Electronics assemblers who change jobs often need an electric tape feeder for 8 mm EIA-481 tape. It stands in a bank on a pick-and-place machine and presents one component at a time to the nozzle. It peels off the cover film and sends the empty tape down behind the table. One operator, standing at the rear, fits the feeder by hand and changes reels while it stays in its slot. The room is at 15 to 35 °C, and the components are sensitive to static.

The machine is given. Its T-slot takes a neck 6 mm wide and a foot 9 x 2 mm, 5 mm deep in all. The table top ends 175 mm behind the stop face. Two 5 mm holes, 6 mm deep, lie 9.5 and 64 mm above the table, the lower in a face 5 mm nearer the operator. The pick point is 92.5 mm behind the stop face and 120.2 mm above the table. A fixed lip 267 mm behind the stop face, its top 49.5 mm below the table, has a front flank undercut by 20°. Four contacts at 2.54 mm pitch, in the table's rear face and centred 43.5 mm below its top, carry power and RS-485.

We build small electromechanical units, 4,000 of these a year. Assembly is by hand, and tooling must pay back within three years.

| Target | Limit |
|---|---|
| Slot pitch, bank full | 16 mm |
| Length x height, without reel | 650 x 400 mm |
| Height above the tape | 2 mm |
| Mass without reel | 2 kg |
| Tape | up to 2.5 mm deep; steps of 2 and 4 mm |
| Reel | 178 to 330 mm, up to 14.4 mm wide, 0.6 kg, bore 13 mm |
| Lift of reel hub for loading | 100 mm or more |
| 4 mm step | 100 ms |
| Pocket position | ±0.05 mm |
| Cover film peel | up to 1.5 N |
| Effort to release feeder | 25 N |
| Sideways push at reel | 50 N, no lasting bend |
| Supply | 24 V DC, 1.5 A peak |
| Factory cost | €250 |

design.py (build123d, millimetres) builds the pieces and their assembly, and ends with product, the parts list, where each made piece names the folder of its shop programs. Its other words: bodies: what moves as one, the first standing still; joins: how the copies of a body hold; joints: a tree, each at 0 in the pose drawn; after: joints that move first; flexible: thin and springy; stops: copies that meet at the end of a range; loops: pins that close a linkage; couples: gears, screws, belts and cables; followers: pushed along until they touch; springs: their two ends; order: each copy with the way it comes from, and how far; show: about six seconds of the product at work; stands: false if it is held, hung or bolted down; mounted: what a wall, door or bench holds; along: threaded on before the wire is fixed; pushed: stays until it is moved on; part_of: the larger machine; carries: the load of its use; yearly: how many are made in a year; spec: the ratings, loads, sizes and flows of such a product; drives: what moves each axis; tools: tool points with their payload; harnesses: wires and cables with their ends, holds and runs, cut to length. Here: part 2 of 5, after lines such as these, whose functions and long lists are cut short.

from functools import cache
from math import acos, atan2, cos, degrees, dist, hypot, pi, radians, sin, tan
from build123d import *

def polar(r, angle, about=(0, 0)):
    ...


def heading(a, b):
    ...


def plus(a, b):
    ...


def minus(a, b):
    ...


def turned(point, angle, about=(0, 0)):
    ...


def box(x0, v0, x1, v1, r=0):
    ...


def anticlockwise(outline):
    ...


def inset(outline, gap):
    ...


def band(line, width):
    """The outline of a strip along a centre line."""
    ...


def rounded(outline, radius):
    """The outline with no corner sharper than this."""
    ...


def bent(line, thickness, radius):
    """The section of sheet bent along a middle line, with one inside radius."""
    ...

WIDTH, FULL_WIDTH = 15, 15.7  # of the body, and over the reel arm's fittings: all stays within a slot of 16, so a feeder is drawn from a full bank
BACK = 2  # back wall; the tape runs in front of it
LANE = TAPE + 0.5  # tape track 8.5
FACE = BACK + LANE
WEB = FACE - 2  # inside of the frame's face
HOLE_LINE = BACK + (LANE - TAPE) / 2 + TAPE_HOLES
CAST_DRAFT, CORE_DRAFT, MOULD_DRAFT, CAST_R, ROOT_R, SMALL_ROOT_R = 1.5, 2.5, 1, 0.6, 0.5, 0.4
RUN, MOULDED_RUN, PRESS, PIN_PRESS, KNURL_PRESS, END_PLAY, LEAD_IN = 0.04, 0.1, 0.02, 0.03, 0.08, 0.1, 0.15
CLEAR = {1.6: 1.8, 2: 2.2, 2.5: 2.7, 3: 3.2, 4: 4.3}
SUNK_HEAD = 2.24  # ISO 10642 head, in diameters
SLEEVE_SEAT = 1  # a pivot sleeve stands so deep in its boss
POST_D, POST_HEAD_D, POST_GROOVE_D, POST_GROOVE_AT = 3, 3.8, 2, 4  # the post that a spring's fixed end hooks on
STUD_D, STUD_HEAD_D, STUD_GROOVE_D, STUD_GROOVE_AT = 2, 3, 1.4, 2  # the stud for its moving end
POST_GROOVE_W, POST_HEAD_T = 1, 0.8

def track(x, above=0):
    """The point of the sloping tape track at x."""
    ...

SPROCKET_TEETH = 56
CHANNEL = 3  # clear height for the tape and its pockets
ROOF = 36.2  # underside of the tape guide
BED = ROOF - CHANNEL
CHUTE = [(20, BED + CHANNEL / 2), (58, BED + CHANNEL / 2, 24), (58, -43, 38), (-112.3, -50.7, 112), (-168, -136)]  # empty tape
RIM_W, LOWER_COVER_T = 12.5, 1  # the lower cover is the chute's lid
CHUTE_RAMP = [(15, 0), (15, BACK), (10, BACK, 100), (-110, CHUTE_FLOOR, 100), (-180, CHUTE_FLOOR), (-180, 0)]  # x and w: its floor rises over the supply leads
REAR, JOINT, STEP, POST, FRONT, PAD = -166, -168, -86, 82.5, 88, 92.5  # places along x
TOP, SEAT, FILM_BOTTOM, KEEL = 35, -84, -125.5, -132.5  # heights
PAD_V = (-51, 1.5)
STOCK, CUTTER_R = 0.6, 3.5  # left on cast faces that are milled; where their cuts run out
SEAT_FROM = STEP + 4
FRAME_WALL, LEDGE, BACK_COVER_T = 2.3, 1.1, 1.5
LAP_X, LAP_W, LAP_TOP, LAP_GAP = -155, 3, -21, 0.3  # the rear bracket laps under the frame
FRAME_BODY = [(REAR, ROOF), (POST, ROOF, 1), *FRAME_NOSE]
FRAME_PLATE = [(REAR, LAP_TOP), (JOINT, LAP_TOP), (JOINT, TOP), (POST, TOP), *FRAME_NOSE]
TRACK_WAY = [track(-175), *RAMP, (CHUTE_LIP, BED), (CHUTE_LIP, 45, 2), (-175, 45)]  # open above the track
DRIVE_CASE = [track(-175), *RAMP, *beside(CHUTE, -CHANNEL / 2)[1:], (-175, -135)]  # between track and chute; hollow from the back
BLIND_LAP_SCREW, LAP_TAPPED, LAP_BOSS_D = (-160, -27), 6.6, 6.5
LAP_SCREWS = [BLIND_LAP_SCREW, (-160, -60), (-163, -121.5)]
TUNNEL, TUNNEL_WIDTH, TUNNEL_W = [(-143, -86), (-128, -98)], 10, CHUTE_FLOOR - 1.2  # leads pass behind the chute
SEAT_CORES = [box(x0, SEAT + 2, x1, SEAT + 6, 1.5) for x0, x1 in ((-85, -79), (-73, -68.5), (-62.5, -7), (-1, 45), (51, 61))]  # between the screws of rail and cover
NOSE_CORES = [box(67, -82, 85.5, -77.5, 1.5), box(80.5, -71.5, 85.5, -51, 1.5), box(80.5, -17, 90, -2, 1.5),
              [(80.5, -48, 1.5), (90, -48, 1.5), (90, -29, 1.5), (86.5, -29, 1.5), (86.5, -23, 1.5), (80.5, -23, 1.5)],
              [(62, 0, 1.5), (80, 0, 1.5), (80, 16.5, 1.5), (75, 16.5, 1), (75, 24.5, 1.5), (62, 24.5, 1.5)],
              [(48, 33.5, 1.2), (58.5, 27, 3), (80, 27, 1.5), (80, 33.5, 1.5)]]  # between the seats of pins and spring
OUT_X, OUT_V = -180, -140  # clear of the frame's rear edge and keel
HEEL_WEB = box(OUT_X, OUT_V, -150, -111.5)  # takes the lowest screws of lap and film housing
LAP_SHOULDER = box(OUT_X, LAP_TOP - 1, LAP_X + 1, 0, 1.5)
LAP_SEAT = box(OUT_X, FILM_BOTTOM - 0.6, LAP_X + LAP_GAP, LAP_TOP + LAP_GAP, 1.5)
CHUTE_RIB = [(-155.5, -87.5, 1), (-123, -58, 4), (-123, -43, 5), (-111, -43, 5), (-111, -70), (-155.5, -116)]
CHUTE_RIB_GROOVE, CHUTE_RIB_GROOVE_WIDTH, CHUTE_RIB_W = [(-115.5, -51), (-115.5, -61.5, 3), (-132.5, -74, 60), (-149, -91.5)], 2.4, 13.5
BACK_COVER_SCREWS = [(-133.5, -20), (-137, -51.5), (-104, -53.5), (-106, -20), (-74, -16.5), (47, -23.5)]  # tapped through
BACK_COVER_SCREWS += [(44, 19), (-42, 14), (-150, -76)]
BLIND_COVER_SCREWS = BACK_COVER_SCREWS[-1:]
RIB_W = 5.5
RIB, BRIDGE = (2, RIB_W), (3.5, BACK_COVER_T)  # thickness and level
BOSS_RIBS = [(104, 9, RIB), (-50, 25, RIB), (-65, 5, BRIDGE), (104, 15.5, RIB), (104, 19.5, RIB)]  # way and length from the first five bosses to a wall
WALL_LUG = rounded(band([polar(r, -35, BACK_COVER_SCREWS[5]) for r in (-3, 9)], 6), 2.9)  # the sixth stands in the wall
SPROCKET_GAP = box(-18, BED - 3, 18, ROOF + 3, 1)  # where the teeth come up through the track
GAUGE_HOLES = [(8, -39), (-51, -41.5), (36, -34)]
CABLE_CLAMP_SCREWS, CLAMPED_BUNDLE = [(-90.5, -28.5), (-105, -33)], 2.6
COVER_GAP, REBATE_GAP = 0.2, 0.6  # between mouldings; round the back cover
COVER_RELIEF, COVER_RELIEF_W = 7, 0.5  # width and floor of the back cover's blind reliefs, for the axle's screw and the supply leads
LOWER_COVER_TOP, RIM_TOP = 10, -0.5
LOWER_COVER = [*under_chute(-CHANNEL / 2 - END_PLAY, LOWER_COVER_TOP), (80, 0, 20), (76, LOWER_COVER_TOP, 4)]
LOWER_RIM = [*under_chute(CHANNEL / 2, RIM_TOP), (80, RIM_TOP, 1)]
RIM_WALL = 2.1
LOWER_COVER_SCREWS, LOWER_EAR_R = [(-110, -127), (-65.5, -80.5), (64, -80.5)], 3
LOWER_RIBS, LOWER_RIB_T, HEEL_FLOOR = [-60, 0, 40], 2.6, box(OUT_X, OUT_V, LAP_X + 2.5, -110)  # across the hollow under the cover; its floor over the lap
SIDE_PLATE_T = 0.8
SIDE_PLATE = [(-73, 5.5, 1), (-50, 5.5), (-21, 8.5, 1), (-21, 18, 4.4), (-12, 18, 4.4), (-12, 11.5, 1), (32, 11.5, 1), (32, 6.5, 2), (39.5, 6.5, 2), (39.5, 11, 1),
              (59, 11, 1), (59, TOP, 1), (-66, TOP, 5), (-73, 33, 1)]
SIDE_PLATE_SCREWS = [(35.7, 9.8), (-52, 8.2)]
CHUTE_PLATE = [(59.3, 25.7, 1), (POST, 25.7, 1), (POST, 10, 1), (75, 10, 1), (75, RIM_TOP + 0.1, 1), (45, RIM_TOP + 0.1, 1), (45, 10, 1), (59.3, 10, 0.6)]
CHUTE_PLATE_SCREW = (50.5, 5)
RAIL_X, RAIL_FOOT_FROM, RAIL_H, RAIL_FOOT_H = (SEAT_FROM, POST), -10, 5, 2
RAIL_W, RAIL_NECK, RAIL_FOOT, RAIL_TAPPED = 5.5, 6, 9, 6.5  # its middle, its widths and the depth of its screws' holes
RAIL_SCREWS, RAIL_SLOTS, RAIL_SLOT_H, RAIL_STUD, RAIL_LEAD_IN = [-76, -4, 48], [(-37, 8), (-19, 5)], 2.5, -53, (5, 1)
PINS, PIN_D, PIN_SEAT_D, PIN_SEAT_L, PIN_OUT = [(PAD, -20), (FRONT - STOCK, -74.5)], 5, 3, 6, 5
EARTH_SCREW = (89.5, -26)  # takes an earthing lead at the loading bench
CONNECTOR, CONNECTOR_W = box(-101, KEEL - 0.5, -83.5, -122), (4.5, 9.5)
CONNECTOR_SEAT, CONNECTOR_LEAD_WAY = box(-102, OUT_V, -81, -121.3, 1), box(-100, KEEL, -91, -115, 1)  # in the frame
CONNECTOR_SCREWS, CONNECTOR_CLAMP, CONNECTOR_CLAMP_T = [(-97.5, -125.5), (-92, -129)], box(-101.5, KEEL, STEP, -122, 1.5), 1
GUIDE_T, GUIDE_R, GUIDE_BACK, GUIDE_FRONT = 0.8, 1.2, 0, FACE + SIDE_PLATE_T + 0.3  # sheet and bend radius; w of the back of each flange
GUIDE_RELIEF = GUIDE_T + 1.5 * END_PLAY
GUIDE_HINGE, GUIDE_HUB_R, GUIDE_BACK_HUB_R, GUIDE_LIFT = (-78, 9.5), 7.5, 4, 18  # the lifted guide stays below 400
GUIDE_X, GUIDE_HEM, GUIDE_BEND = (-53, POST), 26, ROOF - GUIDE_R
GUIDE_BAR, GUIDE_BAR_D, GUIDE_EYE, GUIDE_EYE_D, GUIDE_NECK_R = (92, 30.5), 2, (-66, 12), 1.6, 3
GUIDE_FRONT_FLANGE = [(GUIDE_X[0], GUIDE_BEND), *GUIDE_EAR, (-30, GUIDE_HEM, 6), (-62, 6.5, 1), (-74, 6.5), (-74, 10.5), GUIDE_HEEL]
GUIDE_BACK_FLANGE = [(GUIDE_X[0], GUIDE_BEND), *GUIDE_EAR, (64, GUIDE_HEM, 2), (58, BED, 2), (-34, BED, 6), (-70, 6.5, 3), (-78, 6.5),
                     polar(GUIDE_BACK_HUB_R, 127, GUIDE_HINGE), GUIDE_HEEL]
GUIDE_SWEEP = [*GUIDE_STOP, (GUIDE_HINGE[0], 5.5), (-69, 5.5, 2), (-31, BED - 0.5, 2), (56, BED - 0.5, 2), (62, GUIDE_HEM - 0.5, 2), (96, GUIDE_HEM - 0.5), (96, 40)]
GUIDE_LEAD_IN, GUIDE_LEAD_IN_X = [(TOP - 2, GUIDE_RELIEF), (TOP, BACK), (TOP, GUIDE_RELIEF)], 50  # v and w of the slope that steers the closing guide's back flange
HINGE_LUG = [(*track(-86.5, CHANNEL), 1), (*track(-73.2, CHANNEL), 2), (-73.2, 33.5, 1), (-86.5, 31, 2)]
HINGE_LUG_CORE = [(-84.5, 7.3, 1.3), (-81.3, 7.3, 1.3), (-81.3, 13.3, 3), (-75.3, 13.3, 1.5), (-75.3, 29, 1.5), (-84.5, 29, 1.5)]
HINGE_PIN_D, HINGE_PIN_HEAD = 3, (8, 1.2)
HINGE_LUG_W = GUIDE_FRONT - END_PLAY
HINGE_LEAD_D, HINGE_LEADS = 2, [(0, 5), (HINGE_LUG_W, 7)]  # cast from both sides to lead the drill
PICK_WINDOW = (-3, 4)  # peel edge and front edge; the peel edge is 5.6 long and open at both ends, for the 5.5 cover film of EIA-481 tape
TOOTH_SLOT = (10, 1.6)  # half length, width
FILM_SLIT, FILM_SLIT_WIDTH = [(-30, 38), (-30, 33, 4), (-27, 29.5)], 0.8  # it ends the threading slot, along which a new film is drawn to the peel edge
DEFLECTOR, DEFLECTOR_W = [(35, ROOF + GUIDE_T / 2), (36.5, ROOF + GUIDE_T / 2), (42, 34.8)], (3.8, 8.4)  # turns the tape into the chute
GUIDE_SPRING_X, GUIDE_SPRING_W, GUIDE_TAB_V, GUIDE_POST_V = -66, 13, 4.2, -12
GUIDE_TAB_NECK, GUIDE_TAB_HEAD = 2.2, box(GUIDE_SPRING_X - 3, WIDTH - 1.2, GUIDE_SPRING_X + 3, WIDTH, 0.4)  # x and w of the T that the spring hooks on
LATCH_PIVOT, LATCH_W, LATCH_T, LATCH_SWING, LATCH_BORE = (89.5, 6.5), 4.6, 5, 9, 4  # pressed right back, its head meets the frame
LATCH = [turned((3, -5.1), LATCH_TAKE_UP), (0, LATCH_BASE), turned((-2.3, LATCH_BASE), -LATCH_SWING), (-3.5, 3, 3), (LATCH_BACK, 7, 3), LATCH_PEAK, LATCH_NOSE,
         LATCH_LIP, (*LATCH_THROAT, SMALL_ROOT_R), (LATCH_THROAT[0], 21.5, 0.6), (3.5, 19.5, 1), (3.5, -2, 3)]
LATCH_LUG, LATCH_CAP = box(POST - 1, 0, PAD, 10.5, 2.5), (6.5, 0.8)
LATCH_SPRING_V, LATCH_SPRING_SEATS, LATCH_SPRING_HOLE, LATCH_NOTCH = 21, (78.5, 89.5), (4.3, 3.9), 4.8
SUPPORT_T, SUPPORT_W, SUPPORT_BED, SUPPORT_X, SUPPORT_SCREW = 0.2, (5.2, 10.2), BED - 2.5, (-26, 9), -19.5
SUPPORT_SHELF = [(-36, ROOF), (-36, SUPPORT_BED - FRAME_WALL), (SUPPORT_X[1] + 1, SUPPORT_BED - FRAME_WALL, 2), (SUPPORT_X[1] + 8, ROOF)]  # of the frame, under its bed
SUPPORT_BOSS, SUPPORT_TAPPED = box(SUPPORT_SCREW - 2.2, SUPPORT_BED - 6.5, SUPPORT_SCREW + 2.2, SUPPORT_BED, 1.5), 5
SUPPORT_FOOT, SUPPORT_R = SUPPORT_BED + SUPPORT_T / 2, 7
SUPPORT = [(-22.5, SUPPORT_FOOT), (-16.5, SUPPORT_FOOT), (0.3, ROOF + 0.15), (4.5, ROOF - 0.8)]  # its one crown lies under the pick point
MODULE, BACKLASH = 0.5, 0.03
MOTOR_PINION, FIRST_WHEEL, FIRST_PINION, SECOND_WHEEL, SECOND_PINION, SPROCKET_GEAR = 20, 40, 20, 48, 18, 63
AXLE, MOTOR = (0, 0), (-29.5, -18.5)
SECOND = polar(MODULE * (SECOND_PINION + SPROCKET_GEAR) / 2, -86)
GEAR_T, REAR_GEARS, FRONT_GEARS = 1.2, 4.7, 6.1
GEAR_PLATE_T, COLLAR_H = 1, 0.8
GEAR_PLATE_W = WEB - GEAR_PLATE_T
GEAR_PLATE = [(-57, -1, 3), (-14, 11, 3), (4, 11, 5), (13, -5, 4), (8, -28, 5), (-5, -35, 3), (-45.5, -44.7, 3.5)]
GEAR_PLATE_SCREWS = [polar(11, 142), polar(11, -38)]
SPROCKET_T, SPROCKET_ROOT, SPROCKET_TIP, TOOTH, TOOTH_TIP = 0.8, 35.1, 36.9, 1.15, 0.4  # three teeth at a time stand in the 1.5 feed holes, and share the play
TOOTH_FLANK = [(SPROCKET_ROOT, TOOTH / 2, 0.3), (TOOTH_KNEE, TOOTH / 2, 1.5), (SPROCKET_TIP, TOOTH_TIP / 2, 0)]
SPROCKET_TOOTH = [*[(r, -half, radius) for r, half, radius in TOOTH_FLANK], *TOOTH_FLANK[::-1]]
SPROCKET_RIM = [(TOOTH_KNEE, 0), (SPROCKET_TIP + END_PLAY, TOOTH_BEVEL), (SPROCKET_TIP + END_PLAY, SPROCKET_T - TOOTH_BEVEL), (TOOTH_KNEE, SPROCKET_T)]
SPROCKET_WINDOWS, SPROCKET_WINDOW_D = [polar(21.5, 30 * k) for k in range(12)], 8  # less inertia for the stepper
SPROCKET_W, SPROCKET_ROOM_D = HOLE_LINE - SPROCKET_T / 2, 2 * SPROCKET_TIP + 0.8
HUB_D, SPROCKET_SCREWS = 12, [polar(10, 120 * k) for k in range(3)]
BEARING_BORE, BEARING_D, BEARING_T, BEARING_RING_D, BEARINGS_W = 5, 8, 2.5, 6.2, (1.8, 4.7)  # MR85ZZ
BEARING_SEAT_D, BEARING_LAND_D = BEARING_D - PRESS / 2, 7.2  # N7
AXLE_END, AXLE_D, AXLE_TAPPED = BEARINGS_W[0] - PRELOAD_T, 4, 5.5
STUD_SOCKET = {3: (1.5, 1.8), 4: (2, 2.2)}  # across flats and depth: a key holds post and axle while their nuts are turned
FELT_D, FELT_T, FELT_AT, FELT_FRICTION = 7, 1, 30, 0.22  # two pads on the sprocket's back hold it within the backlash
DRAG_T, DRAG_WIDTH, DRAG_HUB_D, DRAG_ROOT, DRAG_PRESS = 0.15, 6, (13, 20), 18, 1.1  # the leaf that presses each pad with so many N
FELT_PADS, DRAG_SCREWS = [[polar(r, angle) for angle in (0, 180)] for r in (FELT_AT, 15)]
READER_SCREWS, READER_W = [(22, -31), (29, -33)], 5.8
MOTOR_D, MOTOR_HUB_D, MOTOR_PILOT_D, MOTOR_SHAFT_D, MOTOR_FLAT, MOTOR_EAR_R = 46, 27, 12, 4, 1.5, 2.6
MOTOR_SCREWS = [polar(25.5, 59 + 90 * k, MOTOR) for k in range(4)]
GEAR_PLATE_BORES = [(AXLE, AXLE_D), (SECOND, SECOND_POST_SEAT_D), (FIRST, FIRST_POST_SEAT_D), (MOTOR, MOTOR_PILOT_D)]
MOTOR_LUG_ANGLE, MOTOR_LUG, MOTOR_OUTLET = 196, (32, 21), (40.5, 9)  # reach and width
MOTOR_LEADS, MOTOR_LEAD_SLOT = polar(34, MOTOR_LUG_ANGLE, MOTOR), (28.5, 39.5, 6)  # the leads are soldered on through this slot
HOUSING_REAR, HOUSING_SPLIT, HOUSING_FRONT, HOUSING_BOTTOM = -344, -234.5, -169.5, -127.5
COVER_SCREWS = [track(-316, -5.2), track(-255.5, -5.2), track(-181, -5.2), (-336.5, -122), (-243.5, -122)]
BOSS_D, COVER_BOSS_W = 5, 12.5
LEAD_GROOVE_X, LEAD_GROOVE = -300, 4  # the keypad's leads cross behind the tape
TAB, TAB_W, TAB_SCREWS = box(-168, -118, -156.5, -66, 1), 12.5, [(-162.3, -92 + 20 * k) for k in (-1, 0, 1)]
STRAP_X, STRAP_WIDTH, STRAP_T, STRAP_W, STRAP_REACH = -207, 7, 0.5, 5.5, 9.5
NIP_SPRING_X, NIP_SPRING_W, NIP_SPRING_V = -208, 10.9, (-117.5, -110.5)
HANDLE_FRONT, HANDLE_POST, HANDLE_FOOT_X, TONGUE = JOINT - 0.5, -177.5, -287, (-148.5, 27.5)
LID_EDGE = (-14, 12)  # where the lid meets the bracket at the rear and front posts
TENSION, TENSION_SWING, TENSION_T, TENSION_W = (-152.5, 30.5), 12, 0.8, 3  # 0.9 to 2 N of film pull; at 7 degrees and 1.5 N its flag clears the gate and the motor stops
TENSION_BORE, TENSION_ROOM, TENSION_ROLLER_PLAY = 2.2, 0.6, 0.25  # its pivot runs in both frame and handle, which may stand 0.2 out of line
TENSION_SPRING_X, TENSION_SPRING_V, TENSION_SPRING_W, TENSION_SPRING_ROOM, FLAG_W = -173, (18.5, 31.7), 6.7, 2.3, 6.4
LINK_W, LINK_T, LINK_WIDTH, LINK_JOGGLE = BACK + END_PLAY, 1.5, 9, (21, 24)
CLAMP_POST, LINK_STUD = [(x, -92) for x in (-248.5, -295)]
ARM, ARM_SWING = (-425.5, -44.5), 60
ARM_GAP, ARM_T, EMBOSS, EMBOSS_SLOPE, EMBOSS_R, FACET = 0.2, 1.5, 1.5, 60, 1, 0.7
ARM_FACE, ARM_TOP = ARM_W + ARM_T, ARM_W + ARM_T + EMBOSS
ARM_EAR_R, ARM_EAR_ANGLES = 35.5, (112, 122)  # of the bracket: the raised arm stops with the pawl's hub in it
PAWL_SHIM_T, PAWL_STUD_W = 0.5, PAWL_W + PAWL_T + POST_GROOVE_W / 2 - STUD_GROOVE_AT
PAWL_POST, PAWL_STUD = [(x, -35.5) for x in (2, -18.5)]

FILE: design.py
SHOE_TOP, SHOE_WALL, SHOE_EDGE_R, SHOE_TAPPED = 15.2, 1.5, 2, 7.8
SHOE_STAY, SHOE_STAY_CORE = box(-21, -58, 0, -50), ((-10, -54), 4)  # the web to the keeper's boss
SHOE_WINDOW = (10, 24.5), 74, 93  # radii, start and sweep of the way for the keeper's horn and tail
SHOE_TAB, SHOE_TAB_W = [(-25, -37.5), (-37, -25.5, 2), (-27, -15.5, 2), (-15, -27.5)], (ARM_TOP + LANE, FULL_WIDTH)
KEEPER, KEEPER_LEAN, KEEPER_SWING, KEEPER_W, KEEPER_T, KEEPER_BORE = (0, -52), 13, 45, 11.1, 1.5, 6
KEEPER_BOSS_D, KEEPER_CAP = 16, (9, 1)
KEEPER_SEAT_D, KEEPER_SEAT, KEEPER_SEAT_SLOPE = 10, 0.7, 45  # a flat that is pressed up in the arm's crank
KEEPER_L, KEEPER_EDGE, KEEPER_R, KEEPER_FLANGE, KEEPER_FLANGE_FROM = 180, 3, 2.5, 7, 16
KEEPER_BEND, HORN_WIDTH, HORN_L = KEEPER_EDGE + KEEPER_T + KEEPER_R, 7, 28
KEEPER_HORN = [(-HORN_WIDTH / 2, 7.5, 2), (-HORN_WIDTH / 2, HORN_L, 2.5), (HORN_WIDTH / 2, HORN_L, 2.5), (HORN_WIDTH / 2, 19, 1)]  # it swings under the shoe
KEEPER_SHAPE = [(-8, -6.5, 1.5), (-8, 7.5, 1.5), *KEEPER_HORN, (11, 17.5, 10), (17.2, 11.5, 3), (17.2, 6.8, 2), (13, 6.8, 1.5), (13, -20, 30), (10.8, -55, 30), (10.8, -KEEPER_L, 2),
                (KEEPER_BEND, -KEEPER_L), (KEEPER_BEND, -12.5, 4), (0, -6.5, 3)]
KEEPER_EYE, KEEPER_POST, KEEPER_POST_D, KEEPER_SPRING_W = (14, 10), (51, -72), 4, KEEPER_W + KEEPER_T - POST_GROOVE_AT
KEEPER_STUD = plus(KEEPER, turned(KEEPER_EYE, KEEPER_LEAN))
BUFFER_D, BUFFER_L, BUFFER_AT = 8, 7, (25.2, 23.8)  # sleeves on the shoe's two screw bosses stop the horn both ways, so far along it
SHOE_SCREWS = [plus(KEEPER, turned((side * (HORN_WIDTH + BUFFER_D) / 2, along), KEEPER_LEAN + angle)) for side, along, angle in zip((1, -1), BUFFER_AT, (0, KEEPER_SWING))]
ENTRY, ENTRY_D, ENTRY_WAIST_D, ENTRY_BORE, ENTRY_HEAD = (64.7, -74.3), 21, 16, 6, (8, 0.7)
ENTRY_HUB_D, ENTRY_GROOVE_D, ENTRY_GROOVE_W = 10, 8.4, (9, 13.6)  # the groove clears the tape's pockets and the open keeper
LEAF = [(-399.5, -73.5, 1), (-393.5, -65, 1), (-381, -71.5, 5), (-326, -108.5, 2), (-332, -117.5, 2)]  # holds the hanging arm flat; from the sprocket's axis
LEAF_W, LEAF_T, LEAF_SCREWS, LEAF_HOLES = ARM_FACE + FACET, 0.8, [(-338.5, -106.5), (-332, -111)], [(-393, -68.7), (-395.3, -72.2)]
LEAF_PAD = rounded(band([polar(3, heading(b, a), a) for a, b in (LEAF_SCREWS, LEAF_SCREWS[::-1])], 5.5), 2)
BRACKET = [(JOINT - LAP_GAP, LID_EDGE[1]), (HANDLE_POST, LID_EDGE[1]), (HANDLE_POST, 4.5, 4), (-307.5, -27, 10), (-307.5, LID_EDGE[0]), (HOUSING_REAR - LAP_GAP, LID_EDGE[0]),
           (HOUSING_REAR - LAP_GAP, -3, 1), (-388, -3, 60), (-433, -9, 30), (*polar(ARM_EAR_R, ARM_EAR_ANGLES[0], ARM), 20),
           polar(ARM_EAR_R, ARM_EAR_ANGLES[1], ARM), polar(25, ARM_EAR_ANGLES[1], ARM), polar(25, -85, ARM), (-416, -90, 10), (-350.5, -90, 10),
           (HOUSING_REAR, -93, 3), (HOUSING_REAR, HOUSING_BOTTOM, 1), (HOUSING_SPLIT, HOUSING_BOTTOM), (HOUSING_SPLIT, FILM_BOTTOM), (LAP_X - LAP_GAP, FILM_BOTTOM, 1),
           (LAP_X - LAP_GAP, LAP_TOP - LAP_GAP, 1.5), (JOINT - LAP_GAP, LAP_TOP - LAP_GAP)]
TIE_RIBS, TIE_RIB_WIDTH, TIE_RIB_W = [COVER_SCREWS[3:], (track(LEAD_GROOVE_X + LEAD_GROOVE, -5.2), COVER_SCREWS[1])], 2.6, 11  # from the cover's bosses

# ---- Springs: wire, outside diameter, active coils, free length, ends; then the two ends as fitted (x, v, w)
SPRINGS = {
    "Guide spring": (0.5, 4, 19, 17.5, "hooks"),
    "Latch spring": (0.5, 4, 8, 14, "closed"),
    "Nip spring": (0.6, 4, 5, 8.7, "closed"),
    "Tension spring": (0.3, 4, 10, 18.5, "closed"),
    "Clamp spring": (0.8, 4.5, 39, 40.5, "hooks"),
    "Pawl spring": (0.4, 3.5, 28, 18.5, "hooks"),
    "Keeper spring": (0.6, 4, 66, 48, "hooks"),
}
HOOK_WRAP, HOOK_PLAY = 210, 0.25  # a hook's angle; how far it may lie from the middle of its groove


def hooked(name, post, stud, neck=STUD_GROOVE_D):
    """The outer ends of a spring whose hooks lie in the grooves of a post and a stud."""
    wire = SPRINGS[name][0]
    return (*polar(POST_GROOVE_D / 2 + wire, heading(stud, post), post), post[2]), (*polar(neck / 2 + wire, heading(post, stud), stud), stud[2])


SPRING_ENDS = {
    "Guide spring": hooked("Guide spring", *[(GUIDE_SPRING_X, v, GUIDE_SPRING_W) for v in (GUIDE_POST_V, GUIDE_TAB_V + GUIDE_T / 2)], POST_GROOVE_D),
    "Latch spring": tuple((x, LATCH_SPRING_V, LATCH_W + LATCH_T / 2) for x in LATCH_SPRING_SEATS),
    "Nip spring": tuple((NIP_SPRING_X, v, NIP_SPRING_W) for v in NIP_SPRING_V[::-1]),
    "Tension spring": tuple((TENSION_SPRING_X, v, TENSION_SPRING_W) for v in TENSION_SPRING_V),
    "Clamp spring": hooked("Clamp spring", (*CLAMP_POST, POST_GROOVE_AT), (*LINK_STUD, LINK_W + STUD_GROOVE_AT)),
    "Pawl spring": hooked("Pawl spring", (*plus(ARM, PAWL_POST), ARM_TOP - POST_GROOVE_AT + HOOK_PLAY), (*plus(ARM, PAWL_STUD), PAWL_STUD_W + STUD_GROOVE_AT - HOOK_PLAY)),
    "Keeper spring": hooked("Keeper spring", *[(*plus(ARM, p), KEEPER_SPRING_W) for p in (KEEPER_POST, KEEPER_STUD)], POST_GROOVE_D),
}


# ---- Features that many pieces share; each works on the BuildPart that calls it
CUT = Mode.SUBTRACT


def profile(outline):
    corners = anticlockwise(outline)
    with BuildSketch() as sketch:
        with BuildLine():
            radii = [p[2] if len(p) > 2 else 0 for p in corners]
            if any(radii):
                FilletPolyline([p[:2] for p in corners], radius=radii, close=True)
            else:
                Polyline([p[:2] for p in corners], close=True)
        make_face()
    return sketch.sketch


def circles(places, d):
    with BuildSketch() as sketch:
        with Locations(*[p[:2] for p in places]):
            Circle(d / 2)
    return sketch.sketch


def sector(radii, start, sweep):
    with BuildSketch() as sketch:
        with BuildLine():
            arcs = [CenterArc(AXLE, r, start, sweep) for r in radii]
            for end in (0, 1):
                Line(*[arc @ end for arc in arcs])
        make_face()
        fillet(sketch.vertices(), ROOT_R)
    return sketch.sketch


def prism(shape, w0, w1, draft=0, plane=Plane.XY):
    """An outline or a sketch extruded from level w0 to w1, narrowing by draft on the way."""
    sketch = profile(shape) if isinstance(shape, list) else shape
    with BuildPart() as solid:
        extrude(sketch, abs(w1 - w0), dir=(0, 0, 1))
    pieces = [s.draft(s.faces().filter_by(Axis.Z, reverse=True), Plane.XY, draft) if draft else s for s in solid.solids()]
    return [plane.offset(w0).location * (s if w1 > w0 else s.mirror(Plane.XY)) for s in pieces]


def pad(shape, w0, w1, draft=0, plane=Plane.XY):
    add(prism(shape, w0, w1, draft, plane))


def pocket(shape, w0, w1, draft=0, plane=Plane.XY):
    add(prism(shape, w0, w1, draft, plane), mode=CUT)


def trim(shape, w0, w1, draft=0, plane=Plane.XY):
    add(prism(shape, w0, w1, draft, plane), mode=Mode.INTERSECT)


def bosses(places, d, w0, w1, draft=0, plane=Plane.XY):
    """Round bosses that stand on w0 and are d across at w1."""
    pad(circles(places, d + 2 * abs(w1 - w0) * tan(radians(draft))), w0, w1, draft, plane)


def holes(places, d, w0, w1, draft=0, plane=Plane.XY):
    """Holes that open at w0 and are d across at w1."""
    pocket(circles(places, d + 2 * abs(w1 - w0) * tan(radians(draft))), w0, w1, draft, plane)


def hole_table(*rows):
    """Plain holes, from rows of (places, diameter, w0, w1)."""
    add([solid for places, d, w0, w1 in rows for solid in prism(circles(places, d), w0, w1)], mode=CUT)


def cored(shape, w0, w1, draft=CORE_DRAFT, radius=CAST_R):
    """As prism, with a rounded far end: the room that a core leaves."""
    solid = prism(shape, w0, w1, draft)[0]
    return solid.fillet(radius, solid.faces().sort_by(Axis.Z)[-1 if w1 > w0 else 0].edges())


def floors(piece, w):
    return piece.faces().filter_by(Axis.Z).filter_by_position(Axis.Z, w - 0.01, w + 0.01)


def round_floor(room, w, radius=ROOT_R):
    """Rounds the end of a core at level w, along its walls, ribs and bosses."""
    fillet(floors(room, w).edges(), radius)


def blend_walls(piece, w, radius=ROOT_R):
    """Rounds every corner in which a wall rises from level w."""
    roots = []
    for floor in floors(piece, w):
        walls = piece.faces().filter_by(lambda face: (face.center().Z - w) * floor.normal_at().Z > 0.01).edges()
        roots += [edge for edge in floor.edges() if edge in walls]
    fillet(roots, radius)


def blend_roots(piece, w, places, radius=ROOT_R):
    """Rounds the feet of the bosses and ribs that stand free on level w, at these places."""
    feet = [wire for face in floors(piece, w) for wire in face.inner_wires()]
    fillet([edge for foot in feet if any(Face(foot).is_inside((*p[:2], w)) for p in places) for edge in foot.edges()], radius)


def turning(section):
    """A section of (radius, z) corners revolved about z."""
    with BuildPart() as solid:
        revolve(Plane.XZ * profile(section), Axis.Z)
    return solid.part


def countersinks(places, m, w0, w1, plane=Plane.XY):
    """Clearance holes from w0 to w1, sunk at w0 for ISO 10642 heads."""
    head, hole, way = SUNK_HEAD * m / 2, CLEAR[m] / 2, 1 if w1 > w0 else -1
    tool = turning([(0, w0), (head, w0), (hole, w0 + way * (head - hole)), (hole, w1), (0, w1)])
    add([plane.location * Pos(*p) * tool for p in places], mode=CUT)


def drillings(places, d, w0, w1, plane=Plane.XY):
    """Blind holes that open at w0 and end in the drill's point beyond w1."""
    tool = turning([(0, w0), (d / 2, w0), (d / 2, w1), (0, w1 + 0.3 * (d if w1 > w0 else -d))])
    add([plane.location * Pos(*p) * tool for p in places], mode=CUT)


def gear(module, teeth, backlash=0):
    """Involute teeth of 20 degrees, the first on +x, each thinner by backlash; the gaps have round bottoms."""
    pitch = module * teeth / 2
    base, tip, root = pitch * cos(radians(20)), pitch + module, pitch - 1.25 * module
    start = max(base, pitch - 0.9 * module)

    def half(r):
        roll = acos(base / r)
        return degrees((pi * module / 2 - backlash) / (2 * pitch) + tan(radians(20)) - radians(20) - tan(roll) + roll)

    edges = []
    for k in range(teeth):
        at = 360 * k / teeth
        for side in (-1, 1):
            edges.append(Edge.make_three_point_arc(*[polar(r, at + side * half(r)) for r in (start, (start + tip) / 2, tip)]))
        edges.append(Edge.make_three_point_arc(*[polar(tip, at + side * half(tip)) for side in (-1, 0, 1)]))
        edges.append(Edge.make_three_point_arc(*[polar(r, at + a) for r, a in ((start, half(start)), (root, 180 / teeth), (start, 360 / teeth - half(start)))]))
    return Face(Wire(edges))


def flatted(d, flat):
    """A round with a driving flat on its -x side, so far from the axis."""
    with BuildSketch() as section:
        Circle(d / 2)
        split(bisect_by=Plane.YZ.offset(-flat))
    return section.sketch


def plate(outline, thickness, *drilled):
    """A flat piece on z = 0, with holes given as (places, diameter)."""
    with BuildPart() as piece:
        pad(outline, 0, thickness)
        for places, d in drilled:
            holes(places, d, 0, thickness)
    return piece.part


def ring(bore, d, length):
    return turning(box(bore / 2, 0, d / 2, length))


def sleeve(d, length, m, flange=None):
    """A pivot sleeve that a screw of size m clamps down; a flange (diameter, thickness) is sunk for the screw's head."""
    with BuildPart() as piece:
        bosses([AXLE], d, 0, length)
        if flange:
            bosses([AXLE], flange[0], length, length + flange[1])
            chamfer(piece.edges().sort_by(Axis.Z)[-1], 0.2)
            countersinks([AXLE], m, length + flange[1], 0)
        else:
            holes([AXLE], CLEAR[m], 0, length)
    return piece.part


# ---- Frame and what closes it
def tape_room():
    """The open side of the track, and the channel for the empty tape over its rising floor."""
    flare = (WIDTH - BACK) * tan(radians(CAST_DRAFT))
    with BuildPart() as room:
        with BuildSketch(mode=Mode.PRIVATE) as way:
            add([profile(inset(TRACK_WAY, -flare)), profile(band(CHUTE, CHANNEL + 2 * flare))])
        pad(way.sketch, WIDTH, BACK, CAST_DRAFT)
        pocket(CHUTE_RAMP, 30, 150, plane=Plane.XZ)
        floor = room.faces().filter_by(lambda face: face.normal_at().Z < -0.9)
        fillet([edge for edge in floor.edges() if sum(edge in face.edges() for face in floor) == 1], ROOT_R)
    return room.part


def tunnel(wider):
    return inset(rounded(band(TUNNEL, TUNNEL_WIDTH), 1.5), -wider)


def rebate(outline, depth):
    """The seat of the back cover."""
    with BuildPart() as seat:
        pad(outline, 0, depth, CORE_DRAFT)
        chamfer(seat.faces().sort_by(Axis.Z)[-1].edges(), REBATE_GAP - 0.2)
    return seat.part


def drive_room():
    """The hollow in the frame's back, round its bosses."""
    with BuildPart() as room:
        pad(inset(DRIVE_CASE, FRAME_WALL), BACK_COVER_T, WEB, CORE_DRAFT)
        holes(BACK_COVER_SCREWS, BOSS_D, WEB, BACK_COVER_T, CORE_DRAFT)
        holes([*LAP_SCREWS, *TAB_SCREWS], LAP_BOSS_D, WEB, LAP_W, CORE_DRAFT)
        holes([*SIDE_PLATE_SCREWS, CHUTE_PLATE_SCREW], BOSS_D, WEB, READER_W, CORE_DRAFT)
        for boss, (way, length, (thickness, level)) in zip(BACK_COVER_SCREWS, BOSS_RIBS):
            pocket(band([boss, polar(length, way, boss)], thickness), WEB, level, CORE_DRAFT)
        pocket(band([CHUTE_PLATE_SCREW, polar(BOSS_D, 0, CHUTE_PLATE_SCREW)], BRIDGE[0]), WEB, READER_W, CORE_DRAFT)
        pocket(WALL_LUG, WEB, BACK_COVER_T, CORE_DRAFT)
        pocket(HEEL_WEB, WEB, LAP_W, CORE_DRAFT)
        pocket(SUPPORT_SHELF, WEB, REAR_GEARS, CORE_DRAFT)
        pocket(SUPPORT_BOSS, WEB, RIB_W, CORE_DRAFT)
        pocket(LAP_SHOULDER, WEB, LAP_W, CORE_DRAFT)
        round_floor(room, WEB)
        pad(inset(GEAR_PLATE, -ROOT_R), BACK_COVER_T, WEB, CORE_DRAFT)  # the wall gives way to the gear plate's corner
        add([rebate(inset(DRIVE_CASE, FRAME_WALL - LEDGE), BACK_COVER_T), rebate(tunnel(LEDGE), TUNNEL_W)])
        pocket(box(OUT_X, LAP_TOP, LAP_X, 0), 0, LAP_W)
        pocket(box(OUT_X, OUT_V, LAP_X, FILM_BOTTOM - LAP_GAP), 0, WEB)
        add(cored(LAP_SEAT, 0, LAP_W, CAST_DRAFT, ROOT_R))
        bosses([AXLE], SPROCKET_ROOM_D, 0, REAR_GEARS, CORE_DRAFT)
        pad(SPROCKET_GAP, 0, REAR_GEARS, CORE_DRAFT)
    return room.part


def lower_room():
    """The hollow under the lower cover, round its ribs and boss."""
    with BuildPart() as room:
        pad(rounded(inset(LOWER_RIM, RIM_WALL), 1.5), RIM_W, BACK, CORE_DRAFT)
        x, v = LOWER_COVER_SCREWS[0]
        pocket(box(x - LOWER_EAR_R, KEEL - LOWER_EAR_R, x + LOWER_EAR_R, v + LOWER_EAR_R, LOWER_EAR_R - 0.2), BACK, RIM_W, CORE_DRAFT)
        pocket(HEEL_FLOOR, BACK, LAP_W + BACK, CORE_DRAFT)
        for x in LOWER_RIBS:
            pocket(band([(x, SEAT), (x, RIM_TOP)], LOWER_RIB_T), BACK, RIM_W, CORE_DRAFT)
        round_floor(room, BACK)
        round_floor(room, LAP_W + BACK)
    return room.part


def lower_rim():
    """The raised seat of the lower cover, blended into the frame's face."""
    with BuildPart() as rim:
        pad(box(OUT_X, OUT_V, PAD, TOP), WEB, FACE)
        pad(LOWER_RIM, FACE, RIM_W, CAST_DRAFT)
        bosses(LOWER_COVER_SCREWS[1:], 2 * LOWER_EAR_R + 0.4, FACE, RIM_W, CAST_DRAFT)
        blend_walls(rim, FACE)
        trim(FRAME_BODY, BACK, RIM_W, CAST_DRAFT)
    return rim.part


def chute_rib():
    with BuildPart() as rib:
        pad(CHUTE_RIB, FACE, CHUTE_RIB_W, CORE_DRAFT)
        trim(inset(DRIVE_CASE, -CHANNEL / 2), FACE, CHUTE_RIB_W)
        add(cored(rounded(band(CHUTE_RIB_GROOVE, CHUTE_RIB_GROOVE_WIDTH), 1), CHUTE_RIB_W, FACE), mode=CUT)
    return rib.part


def support_bed():
    return box(SUPPORT_X[0], SUPPORT_BED, SUPPORT_X[1], SUPPORT_BED + 3 * CUTTER_R, CUTTER_R)


@cache
def frame_casting():
    """The frame as it leaves the die, which parts at the front of the back wall."""
    with BuildPart() as frame:
        pad(FRAME_PLATE, 0, BACK)
        pad(FRAME_BODY, BACK, FACE, CAST_DRAFT)
        add(lower_rim())
        pad(LATCH_LUG, 0, BACK)
        pad(LATCH_LUG, BACK, LATCH_W - END_PLAY, CAST_DRAFT)
        add(chute_rib())
        blend_roots(frame, FACE, [polar(CHUTE_RIB_GROOVE_WIDTH, 90, CHUTE_RIB_GROOVE[0])])
        add(tape_room(), mode=CUT)
        pad(HINGE_LUG, BACK, HINGE_LUG_W, CAST_DRAFT)
        bosses([TENSION], BOSS_D, BACK, TENSION_W - END_PLAY, CAST_DRAFT)
        blend_roots(frame, BACK, [GUIDE_HINGE, TENSION])
        add([drive_room(), lower_room()], mode=CUT)
        add([cored(core, 0, WEB) for core in (*SEAT_CORES, *NOSE_CORES, HINGE_LUG_CORE)], mode=CUT)
        for w0, w1 in HINGE_LEADS:
            holes([GUIDE_HINGE], HINGE_LEAD_D, w0, w1, CORE_DRAFT)
        pocket(GUIDE_SWEEP, 0, GUIDE_RELIEF)
        pocket(GUIDE_LEAD_IN, GUIDE_LEAD_IN_X, POST, plane=Plane.YZ)
        holes([GUIDE_HINGE], 2 * GUIDE_BACK_HUB_R + 1, 0, GUIDE_RELIEF)
        pocket(inset(support_bed(), STOCK), FACE, REAR_GEARS, CAST_DRAFT)
        holes([MOTOR], MOTOR_D + 0.6, FACE, WEB, CORE_DRAFT)
        add([prism(motor_ear(screw, MOTOR, 0.4), FACE, WEB, CORE_DRAFT)[0] for screw in MOTOR_SCREWS], mode=CUT)
        pocket(rounded(band([polar(r, MOTOR_LUG_ANGLE, MOTOR) for r in MOTOR_LEAD_SLOT[:2]], MOTOR_LEAD_SLOT[2]), 2), FACE, WEB, CORE_DRAFT)
        for outline in (CONNECTOR_SEAT, CONNECTOR_LEAD_WAY):
            pocket(outline, RIM_W, CONNECTOR_W[0], CORE_DRAFT)
    return frame.part


def make_frame():
    with BuildPart() as frame:
        add(frame_casting())
        pocket(box(SEAT_FROM - CUTTER_R, SEAT - 3 * CUTTER_R, PAD, SEAT, CUTTER_R), 0, WIDTH)  # seat
        pocket(box(PAD, PAD_V[0] - 2, PAD + 2, PAD_V[1] + 1), 0, WIDTH)  # stop pad
        pocket(box(PINS[1][0], SEAT - CUTTER_R, FRONT + 3 * CUTTER_R, PINS[1][1] + PIN_D / 2 + CUTTER_R, CUTTER_R), 0, WIDTH)  # flat for the lower pin
        pocket(support_bed(), FACE, REAR_GEARS - STOCK)
        hole_table(  # axle, posts, encoder and pivots
            ([AXLE], AXLE_D, FACE, WEB),
            ([SECOND], CLEAR[3], FACE, WEB),
            ([(GUIDE_SPRING_X, GUIDE_POST_V)], POST_D, FACE, WEB),
            ([*GEAR_PLATE_SCREWS, *READER_SCREWS, *GAUGE_HOLES], CLEAR[2], FACE, WEB),
            ([GUIDE_HINGE], HINGE_PIN_D, 0, WIDTH),
            ([TENSION], TENSION_BORE, 0, WIDTH),
            ([LATCH_PIVOT], LATCH_BORE, LATCH_W, LATCH_W - END_PLAY - SLEEVE_SEAT))
        hole_table(  # tapped
            ([p for p in BACK_COVER_SCREWS if p not in BLIND_COVER_SCREWS] + [*SIDE_PLATE_SCREWS, *CABLE_CLAMP_SCREWS, LATCH_PIVOT, EARTH_SCREW], 2, 0, FACE),
            (BLIND_COVER_SCREWS, 2, 0, WEB),
            ([*TAB_SCREWS, *LOWER_COVER_SCREWS, *CONNECTOR_SCREWS], 2.5, 0, RIM_W),
            ([*LAP_SCREWS[1:], CHUTE_PLATE_SCREW], 3, 0, FACE),
            ([BLIND_LAP_SCREW], 3, 0, LAP_W + LAP_TAPPED))
        # holes in the edges
        for x, v in PINS:
            drillings([(v, RAIL_W)], PIN_SEAT_D, x, x - PIN_SEAT_L - 1, plane=Plane.YZ)
        drillings([SPRING_ENDS["Latch spring"][0][1:]], LATCH_SPRING_HOLE[0], POST, POST - LATCH_SPRING_HOLE[1], plane=Plane.YZ)
        holes([(x, RAIL_W) for x in RAIL_SCREWS], 2.5, -SEAT, -SEAT - RAIL_TAPPED, plane=Plane.XZ)
        holes([(SUPPORT_SCREW, sum(SUPPORT_W) / 2)], 1.6, -SUPPORT_BED, SUPPORT_TAPPED - SUPPORT_BED, plane=Plane.XZ)
    return frame.part


def lead_relief():
    return rounded(band(TUNNEL, COVER_RELIEF), COVER_RELIEF / 2 - 0.2)


def back_cover_blank():
    t = BACK_COVER_T
    with BuildPart() as cover:
        pad(inset(DRIVE_CASE, FRAME_WALL - LEDGE + REBATE_GAP), 0, t)
        pad(tunnel(LEDGE - REBATE_GAP), 0, t)
        bosses([AXLE], SPROCKET_ROOM_D - REBATE_GAP, 0, t)
        trim(box(LAP_X + COVER_GAP, KEEL, FRONT, BED - 0.5), 0, t)
        holes(BACK_COVER_SCREWS + DRAG_SCREWS, CLEAR[2], 0, t)
    return cover.part


def make_back_cover():
    with BuildPart() as cover:
        add(back_cover_blank())
        countersinks(BACK_COVER_SCREWS + DRAG_SCREWS, 2, 0, BACK_COVER_T)
        holes([AXLE], COVER_RELIEF, BACK_COVER_T, COVER_RELIEF_W)
        pocket(lead_relief(), BACK_COVER_T, COVER_RELIEF_W)
    return cover.part


def make_lower_cover():
    with BuildPart() as cover:
        pad(LOWER_COVER, 0, LOWER_COVER_T)
        for x, v in LOWER_COVER_SCREWS[1:]:
            pad(box(x - LOWER_EAR_R, v - LOWER_EAR_R, x + LOWER_EAR_R, v + 3 * LOWER_EAR_R, LOWER_EAR_R - 0.2), 0, LOWER_COVER_T)
        holes(LOWER_COVER_SCREWS, CLEAR[2.5], 0, LOWER_COVER_T)
    return cover.part


def make_side_plate():
    return plate(SIDE_PLATE, SIDE_PLATE_T, (SIDE_PLATE_SCREWS, CLEAR[2]))


def make_chute_plate():
    return plate(CHUTE_PLATE, RIM_W - FACE, ([CHUTE_PLATE_SCREW], CLEAR[3]))


def make_connector_clamp():
    return plate(CONNECTOR_CLAMP, CONNECTOR_CLAMP_T, (CONNECTOR_SCREWS, CLEAR[2.5]))


def rail_plan(start, width):
    (length, taper), end, half = RAIL_LEAD_IN, RAIL_X[1], width / 2
    return [(start, -half), (end - length, -half), (end, taper - half), (end, half - taper), (end - length, half), (start, half)]


def make_slide_rail():
    """The T rail that runs in the slot of the machine's table; its top lies on y = 0, its middle on z = 0."""
    with BuildPart() as rail:
        pad(rail_plan(RAIL_X[0], RAIL_NECK), 0, RAIL_H, plane=Plane.XZ)
        with BuildSketch() as foot:
            add([profile(rail_plan(RAIL_X[0], RAIL_NECK)), profile(rail_plan(RAIL_FOOT_FROM - CUTTER_R, RAIL_FOOT))])
            add(circles([(RAIL_FOOT_FROM - CUTTER_R, side * (RAIL_NECK / 2 + CUTTER_R)) for side in (-1, 1)], 2 * CUTTER_R), mode=CUT)  # the cutter's run-out
        pad(foot.sketch, RAIL_H - RAIL_FOOT_H, RAIL_H, plane=Plane.XZ)
        countersinks([(x, 0) for x in RAIL_SCREWS], 2.5, RAIL_H, 0, plane=Plane.XZ)
        with BuildSketch() as slots:
            for x, length in RAIL_SLOTS:
                with Locations((x, -RAIL_H / 2)):
                    SlotOverall(length, RAIL_SLOT_H)
        pocket(slots.sketch, -RAIL_NECK / 2, RAIL_NECK / 2)
        holes([(RAIL_STUD, -RAIL_H / 2)], 2, -RAIL_NECK / 2, RAIL_NECK / 2)
        pocket(circles([(RAIL_STUD, -RAIL_H / 2)], 2 * SUNK_HEAD), RAIL_NECK / 2, RAIL_NECK / 4, 45)  # the stud's head lies flush with the neck
    return rail.part


def make_locating_pin():
    seat, r = (PIN_SEAT_D + PIN_PRESS) / 2, (PIN_D - PRESS) / 2
    return turning([(0, -PIN_SEAT_L), (seat - 0.2, -PIN_SEAT_L), (seat, 0.6 - PIN_SEAT_L), (seat, 0), (r, 0), (r, PIN_OUT / 2), (r - 1.4, PIN_OUT), (0, PIN_OUT)])


def spring_anchor(d, head_d, groove_d, groove_at):
    r, head, neck = d / 2, head_d / 2, groove_d / 2
    shank, under = groove_at - POST_GROOVE_W / 2, groove_at + POST_GROOVE_W / 2
    top = under + POST_HEAD_T
    return turning([(0, 0), (r - 0.1, 0), (r, 0.2), (r, shank), (neck, shank), (neck, under), (head, under), (head, top - 0.2), (head - 0.2, top), (0, top)])


def make_spring_post():
    return spring_anchor(POST_D + PIN_PRESS, POST_HEAD_D, POST_GROOVE_D, POST_GROOVE_AT)


def make_spring_stud():
    return spring_anchor(STUD_D + KNURL_PRESS, STUD_HEAD_D, STUD_GROOVE_D, STUD_GROOVE_AT)

def make_cable_clamp():
    """A saddle that holds the motor's and the encoder's leads against the frame's web."""
    half, t = dist(*CABLE_CLAMP_SCREWS) / 2, STRAP_T
    with BuildPart() as clamp:
        side = [(half + 2.5, t / 2), ((CLAMPED_BUNDLE + t) / 2, t / 2), ((CLAMPED_BUNDLE + t) / 2, CLAMPED_BUNDLE + t / 2)]
        pad(bent([*side, *[(-x, z) for x, z in side[::-1]]], t, t), -2.5, 2.5, plane=Plane.XZ)
        holes([(-half, 0), (half, 0)], CLEAR[2], 0, t)
    return clamp.part


# ---- Tape guide
def make_tape_guide():
    """A channel over the track, with the pick window and its peel edge, a threading slot for the film and a slot for the sprocket's teeth."""
    t, top, leg = GUIDE_T, ROOF + GUIDE_T, GUIDE_BEND - 1
    back, front = GUIDE_BACK + t / 2, GUIDE_FRONT + t / 2
    with BuildPart() as guide:
        pad(bent([(leg, back), (ROOF + t / 2, back), (ROOF + t / 2, front), (leg, front)], t, GUIDE_R), *GUIDE_X, plane=Plane.YZ)
        with BuildSketch(Plane.XY.offset(GUIDE_FRONT)) as flange:
            add([profile(GUIDE_FRONT_FLANGE), circles([GUIDE_HINGE], 2 * GUIDE_HUB_R)])
            fillet(flange.vertices().sort_by_distance(GUIDE_EYE)[0], GUIDE_NECK_R)
        extrude(amount=t)
        pad(GUIDE_BACK_FLANGE, GUIDE_BACK, GUIDE_BACK + t)
        bosses([GUIDE_HINGE], 2 * GUIDE_BACK_HUB_R, GUIDE_BACK, GUIDE_BACK + t)
        pad(bent([(GUIDE_TAB_V + 3, front), (GUIDE_TAB_V + t / 2, front), (GUIDE_TAB_V + t / 2, WIDTH)], t, GUIDE_R), GUIDE_SPRING_X - GUIDE_TAB_NECK / 2,
            GUIDE_SPRING_X + GUIDE_TAB_NECK / 2, plane=Plane.YZ)
        pad(GUIDE_TAB_HEAD, -GUIDE_TAB_V - t, -GUIDE_TAB_V, plane=Plane.XZ)
        hole_table(([GUIDE_HINGE], HINGE_PIN_D + 0.1, 0, WIDTH), ([GUIDE_BAR], GUIDE_BAR_D, 0, WIDTH), ([GUIDE_EYE], GUIDE_EYE_D, GUIDE_FRONT, WIDTH))
        pocket(box(FILM_SLIT[0][0] - FILM_SLIT_WIDTH / 2, GUIDE_BEND, PICK_WINDOW[1], top), GUIDE_FRONT - GUIDE_R, WIDTH)  # threading slot
        for opening in (box(PICK_WINDOW[0], HOLE_LINE, PICK_WINDOW[1], WIDTH, ROOT_R),
                        box(-TOOTH_SLOT[0], HOLE_LINE - TOOTH_SLOT[1] / 2, TOOTH_SLOT[0], HOLE_LINE + TOOTH_SLOT[1] / 2, 0.6),
                        box(DEFLECTOR[0][0], DEFLECTOR_W[0] - t, DEFLECTOR[2][0] + 1, DEFLECTOR_W[1] + t, ROOT_R)):
            pocket(opening, -top, -ROOF, plane=Plane.XZ)
        pad(bent(DEFLECTOR, t, GUIDE_R), *DEFLECTOR_W)
        pocket(rounded(band(FILM_SLIT, FILM_SLIT_WIDTH), 0.35), GUIDE_FRONT, WIDTH)
    return guide.part


def make_hinge_pin():
    r, under = (HINGE_PIN_D + PIN_PRESS) / 2, GUIDE_FRONT + GUIDE_T + END_PLAY
    head, top = HINGE_PIN_HEAD[0] / 2, under + HINGE_PIN_HEAD[1]
    return turning([(0, 0), (r - 0.1, 0), (r, 0.2), (r, under), (head, under), (head, top - 0.4), (head - 0.4, top), (0, top)])


def make_guide_latch():
    with BuildPart() as latch:
        pad(LATCH, 0, LATCH_T)
        holes([AXLE], LATCH_BORE, 0, LATCH_T)
        pocket(rounded(band([minus((x, LATCH_SPRING_V), LATCH_PIVOT) for x in LATCH_SPRING_SEATS], LATCH_NOTCH), SMALL_ROOT_R), 0, LATCH_T)
    return latch.part


def make_latch_sleeve():
    return sleeve(LATCH_BORE - RUN, SLEEVE_SEAT + LATCH_T + 2 * END_PLAY, 2, LATCH_CAP)


def make_tape_support():
    """A cantilever that presses the tape against the guide at the pick point: 0.8 N on tape 0.25 thick, and 1.7 N at 860 MPa on tape 2.5 deep."""
    with BuildPart() as leaf:
        pad(bent(SUPPORT, SUPPORT_T, SUPPORT_R), *SUPPORT_W)
        holes([(SUPPORT_SCREW, sum(SUPPORT_W) / 2)], CLEAR[1.6], -BED, -SUPPORT_BED, plane=Plane.XZ)
    return leaf.part


# ---- Feed drive
def make_gear_plate():
    """One steel plate sets every centre distance of the train."""
    with BuildPart() as piece:
        pad(GEAR_PLATE, 0, GEAR_PLATE_T)
        bosses(MOTOR_SCREWS + GEAR_PLATE_SCREWS, 2 + GEAR_PLATE_T, -COLLAR_H, 0)  # drawn collars for the threads
        holes(MOTOR_SCREWS + GEAR_PLATE_SCREWS, 2, -COLLAR_H, GEAR_PLATE_T)
        for place, d in GEAR_PLATE_BORES:
            holes([place], d, 0, GEAR_PLATE_T)
    return piece.part


def make_sprocket():
    corners = [*TOOTH_FLANK[::-1], *[(*turned(p, 360 / SPROCKET_TEETH), p[2]) for p in SPROCKET_TOOTH[:4]]]  # from one tip to the next
    with BuildPart() as sprocket:
        with BuildSketch():
            with BuildLine(mode=Mode.PRIVATE) as pitch:
                FilletPolyline([p[:2] for p in corners], radius=[p[2] for p in corners[1:-1]])
            make_face([place * edge for place in PolarLocations(0, SPROCKET_TEETH) for edge in pitch.edges()])
        extrude(amount=SPROCKET_T)
        add(turning([(0, 0), *SPROCKET_RIM, (0, SPROCKET_T)]), mode=Mode.INTERSECT)
        hole_table(([AXLE], HUB_D, 0, SPROCKET_T), (SPROCKET_SCREWS, CLEAR[1.6], 0, SPROCKET_T), (SPROCKET_WINDOWS, SPROCKET_WINDOW_D, 0, SPROCKET_T))
    return sprocket.part


def make_felt_pad():
    return plate(circles([AXLE], FELT_D), FELT_T)


def make_drag_spring():
    """Two arms on a ring. Free, their tips stand 2 higher, so the felt's tolerance and wear change the drag little."""
    low, high = BACK_COVER_T + DRAG_T / 2, SPROCKET_W - FELT_T - DRAG_T / 2
    side = [(FELT_AT + FELT_D, high), (FELT_AT - FELT_D / 2 - 0.5, high), (DRAG_ROOT, low)]
    with BuildPart() as leaf:
        with BuildSketch():
            Rectangle(2 * FELT_AT, DRAG_WIDTH)
            Circle(DRAG_HUB_D[1] / 2)
            add(circles(FELT_PADS, FELT_D))
        extrude(amount=SPROCKET_W)
        trim(bent([*side, *[(-x, w) for x, w in side[::-1]]], DRAG_T, 1), -FELT_AT, FELT_AT, plane=Plane.XZ)
        hole_table(([AXLE], DRAG_HUB_D[0], 0, SPROCKET_W), (DRAG_SCREWS, CLEAR[2], 0, SPROCKET_W))
    return leaf.part


def make_sprocket_gear():
    """The last gear; its hub holds the two bearings and centres the sprocket."""
    with BuildPart() as wheel:
        bosses([AXLE], HUB_D - PRESS, BEARINGS_W[0], BEARINGS_W[1] + BEARING_T)
        chamfer(wheel.edges().filter_by(GeomType.CIRCLE), LEAD_IN)
        pad(gear(MODULE, SPROCKET_GEAR, BACKLASH), SPROCKET_W + SPROCKET_T, REAR_GEARS + GEAR_T)
        holes([AXLE], BEARING_LAND_D, 0, WEB)
        for w in BEARINGS_W:
            holes([AXLE], BEARING_SEAT_D, w, w + BEARING_T)
        holes(SPROCKET_SCREWS, 1.6, 0, WEB)
    return wheel.part


def stud(d, end, m=None):
    """The section of a shank that stands in the gear plate, and of its thread m beyond the frame."""
    r = (m or d) / 2
    return [(d / 2, GEAR_PLATE_W), *([(d / 2, FACE), (r, FACE)] if m else []), (r, end - 0.2 * r), (0.8 * r, end), (0, end)]


def key_socket(m, end):
    """A hexagon socket, broached in a drilled hole, in the end of a thread."""
    across, depth = STUD_SOCKET[m]
    holes([AXLE], across, end, end - depth - 0.5)
    pocket(hexagon(across + RUN), end, end - depth)


def make_sprocket_axle():
    journal, collar, shoulder = (BEARING_BORE - 0.01) / 2, BEARING_RING_D / 2 - 0.1, BEARINGS_W[1] + BEARING_T
    with BuildPart() as axle:
        add(turning([(0, AXLE_END), (journal - LEAD_IN, AXLE_END), (journal, AXLE_END + LEAD_IN), (journal, shoulder), (collar, shoulder), (collar, GEAR_PLATE_W),
                     *stud(AXLE_D - PRESS, WIDTH, AXLE_D)]))
        holes([AXLE], 3, AXLE_END, AXLE_END + AXLE_TAPPED)
        key_socket(AXLE_D, WIDTH)
    return axle.part
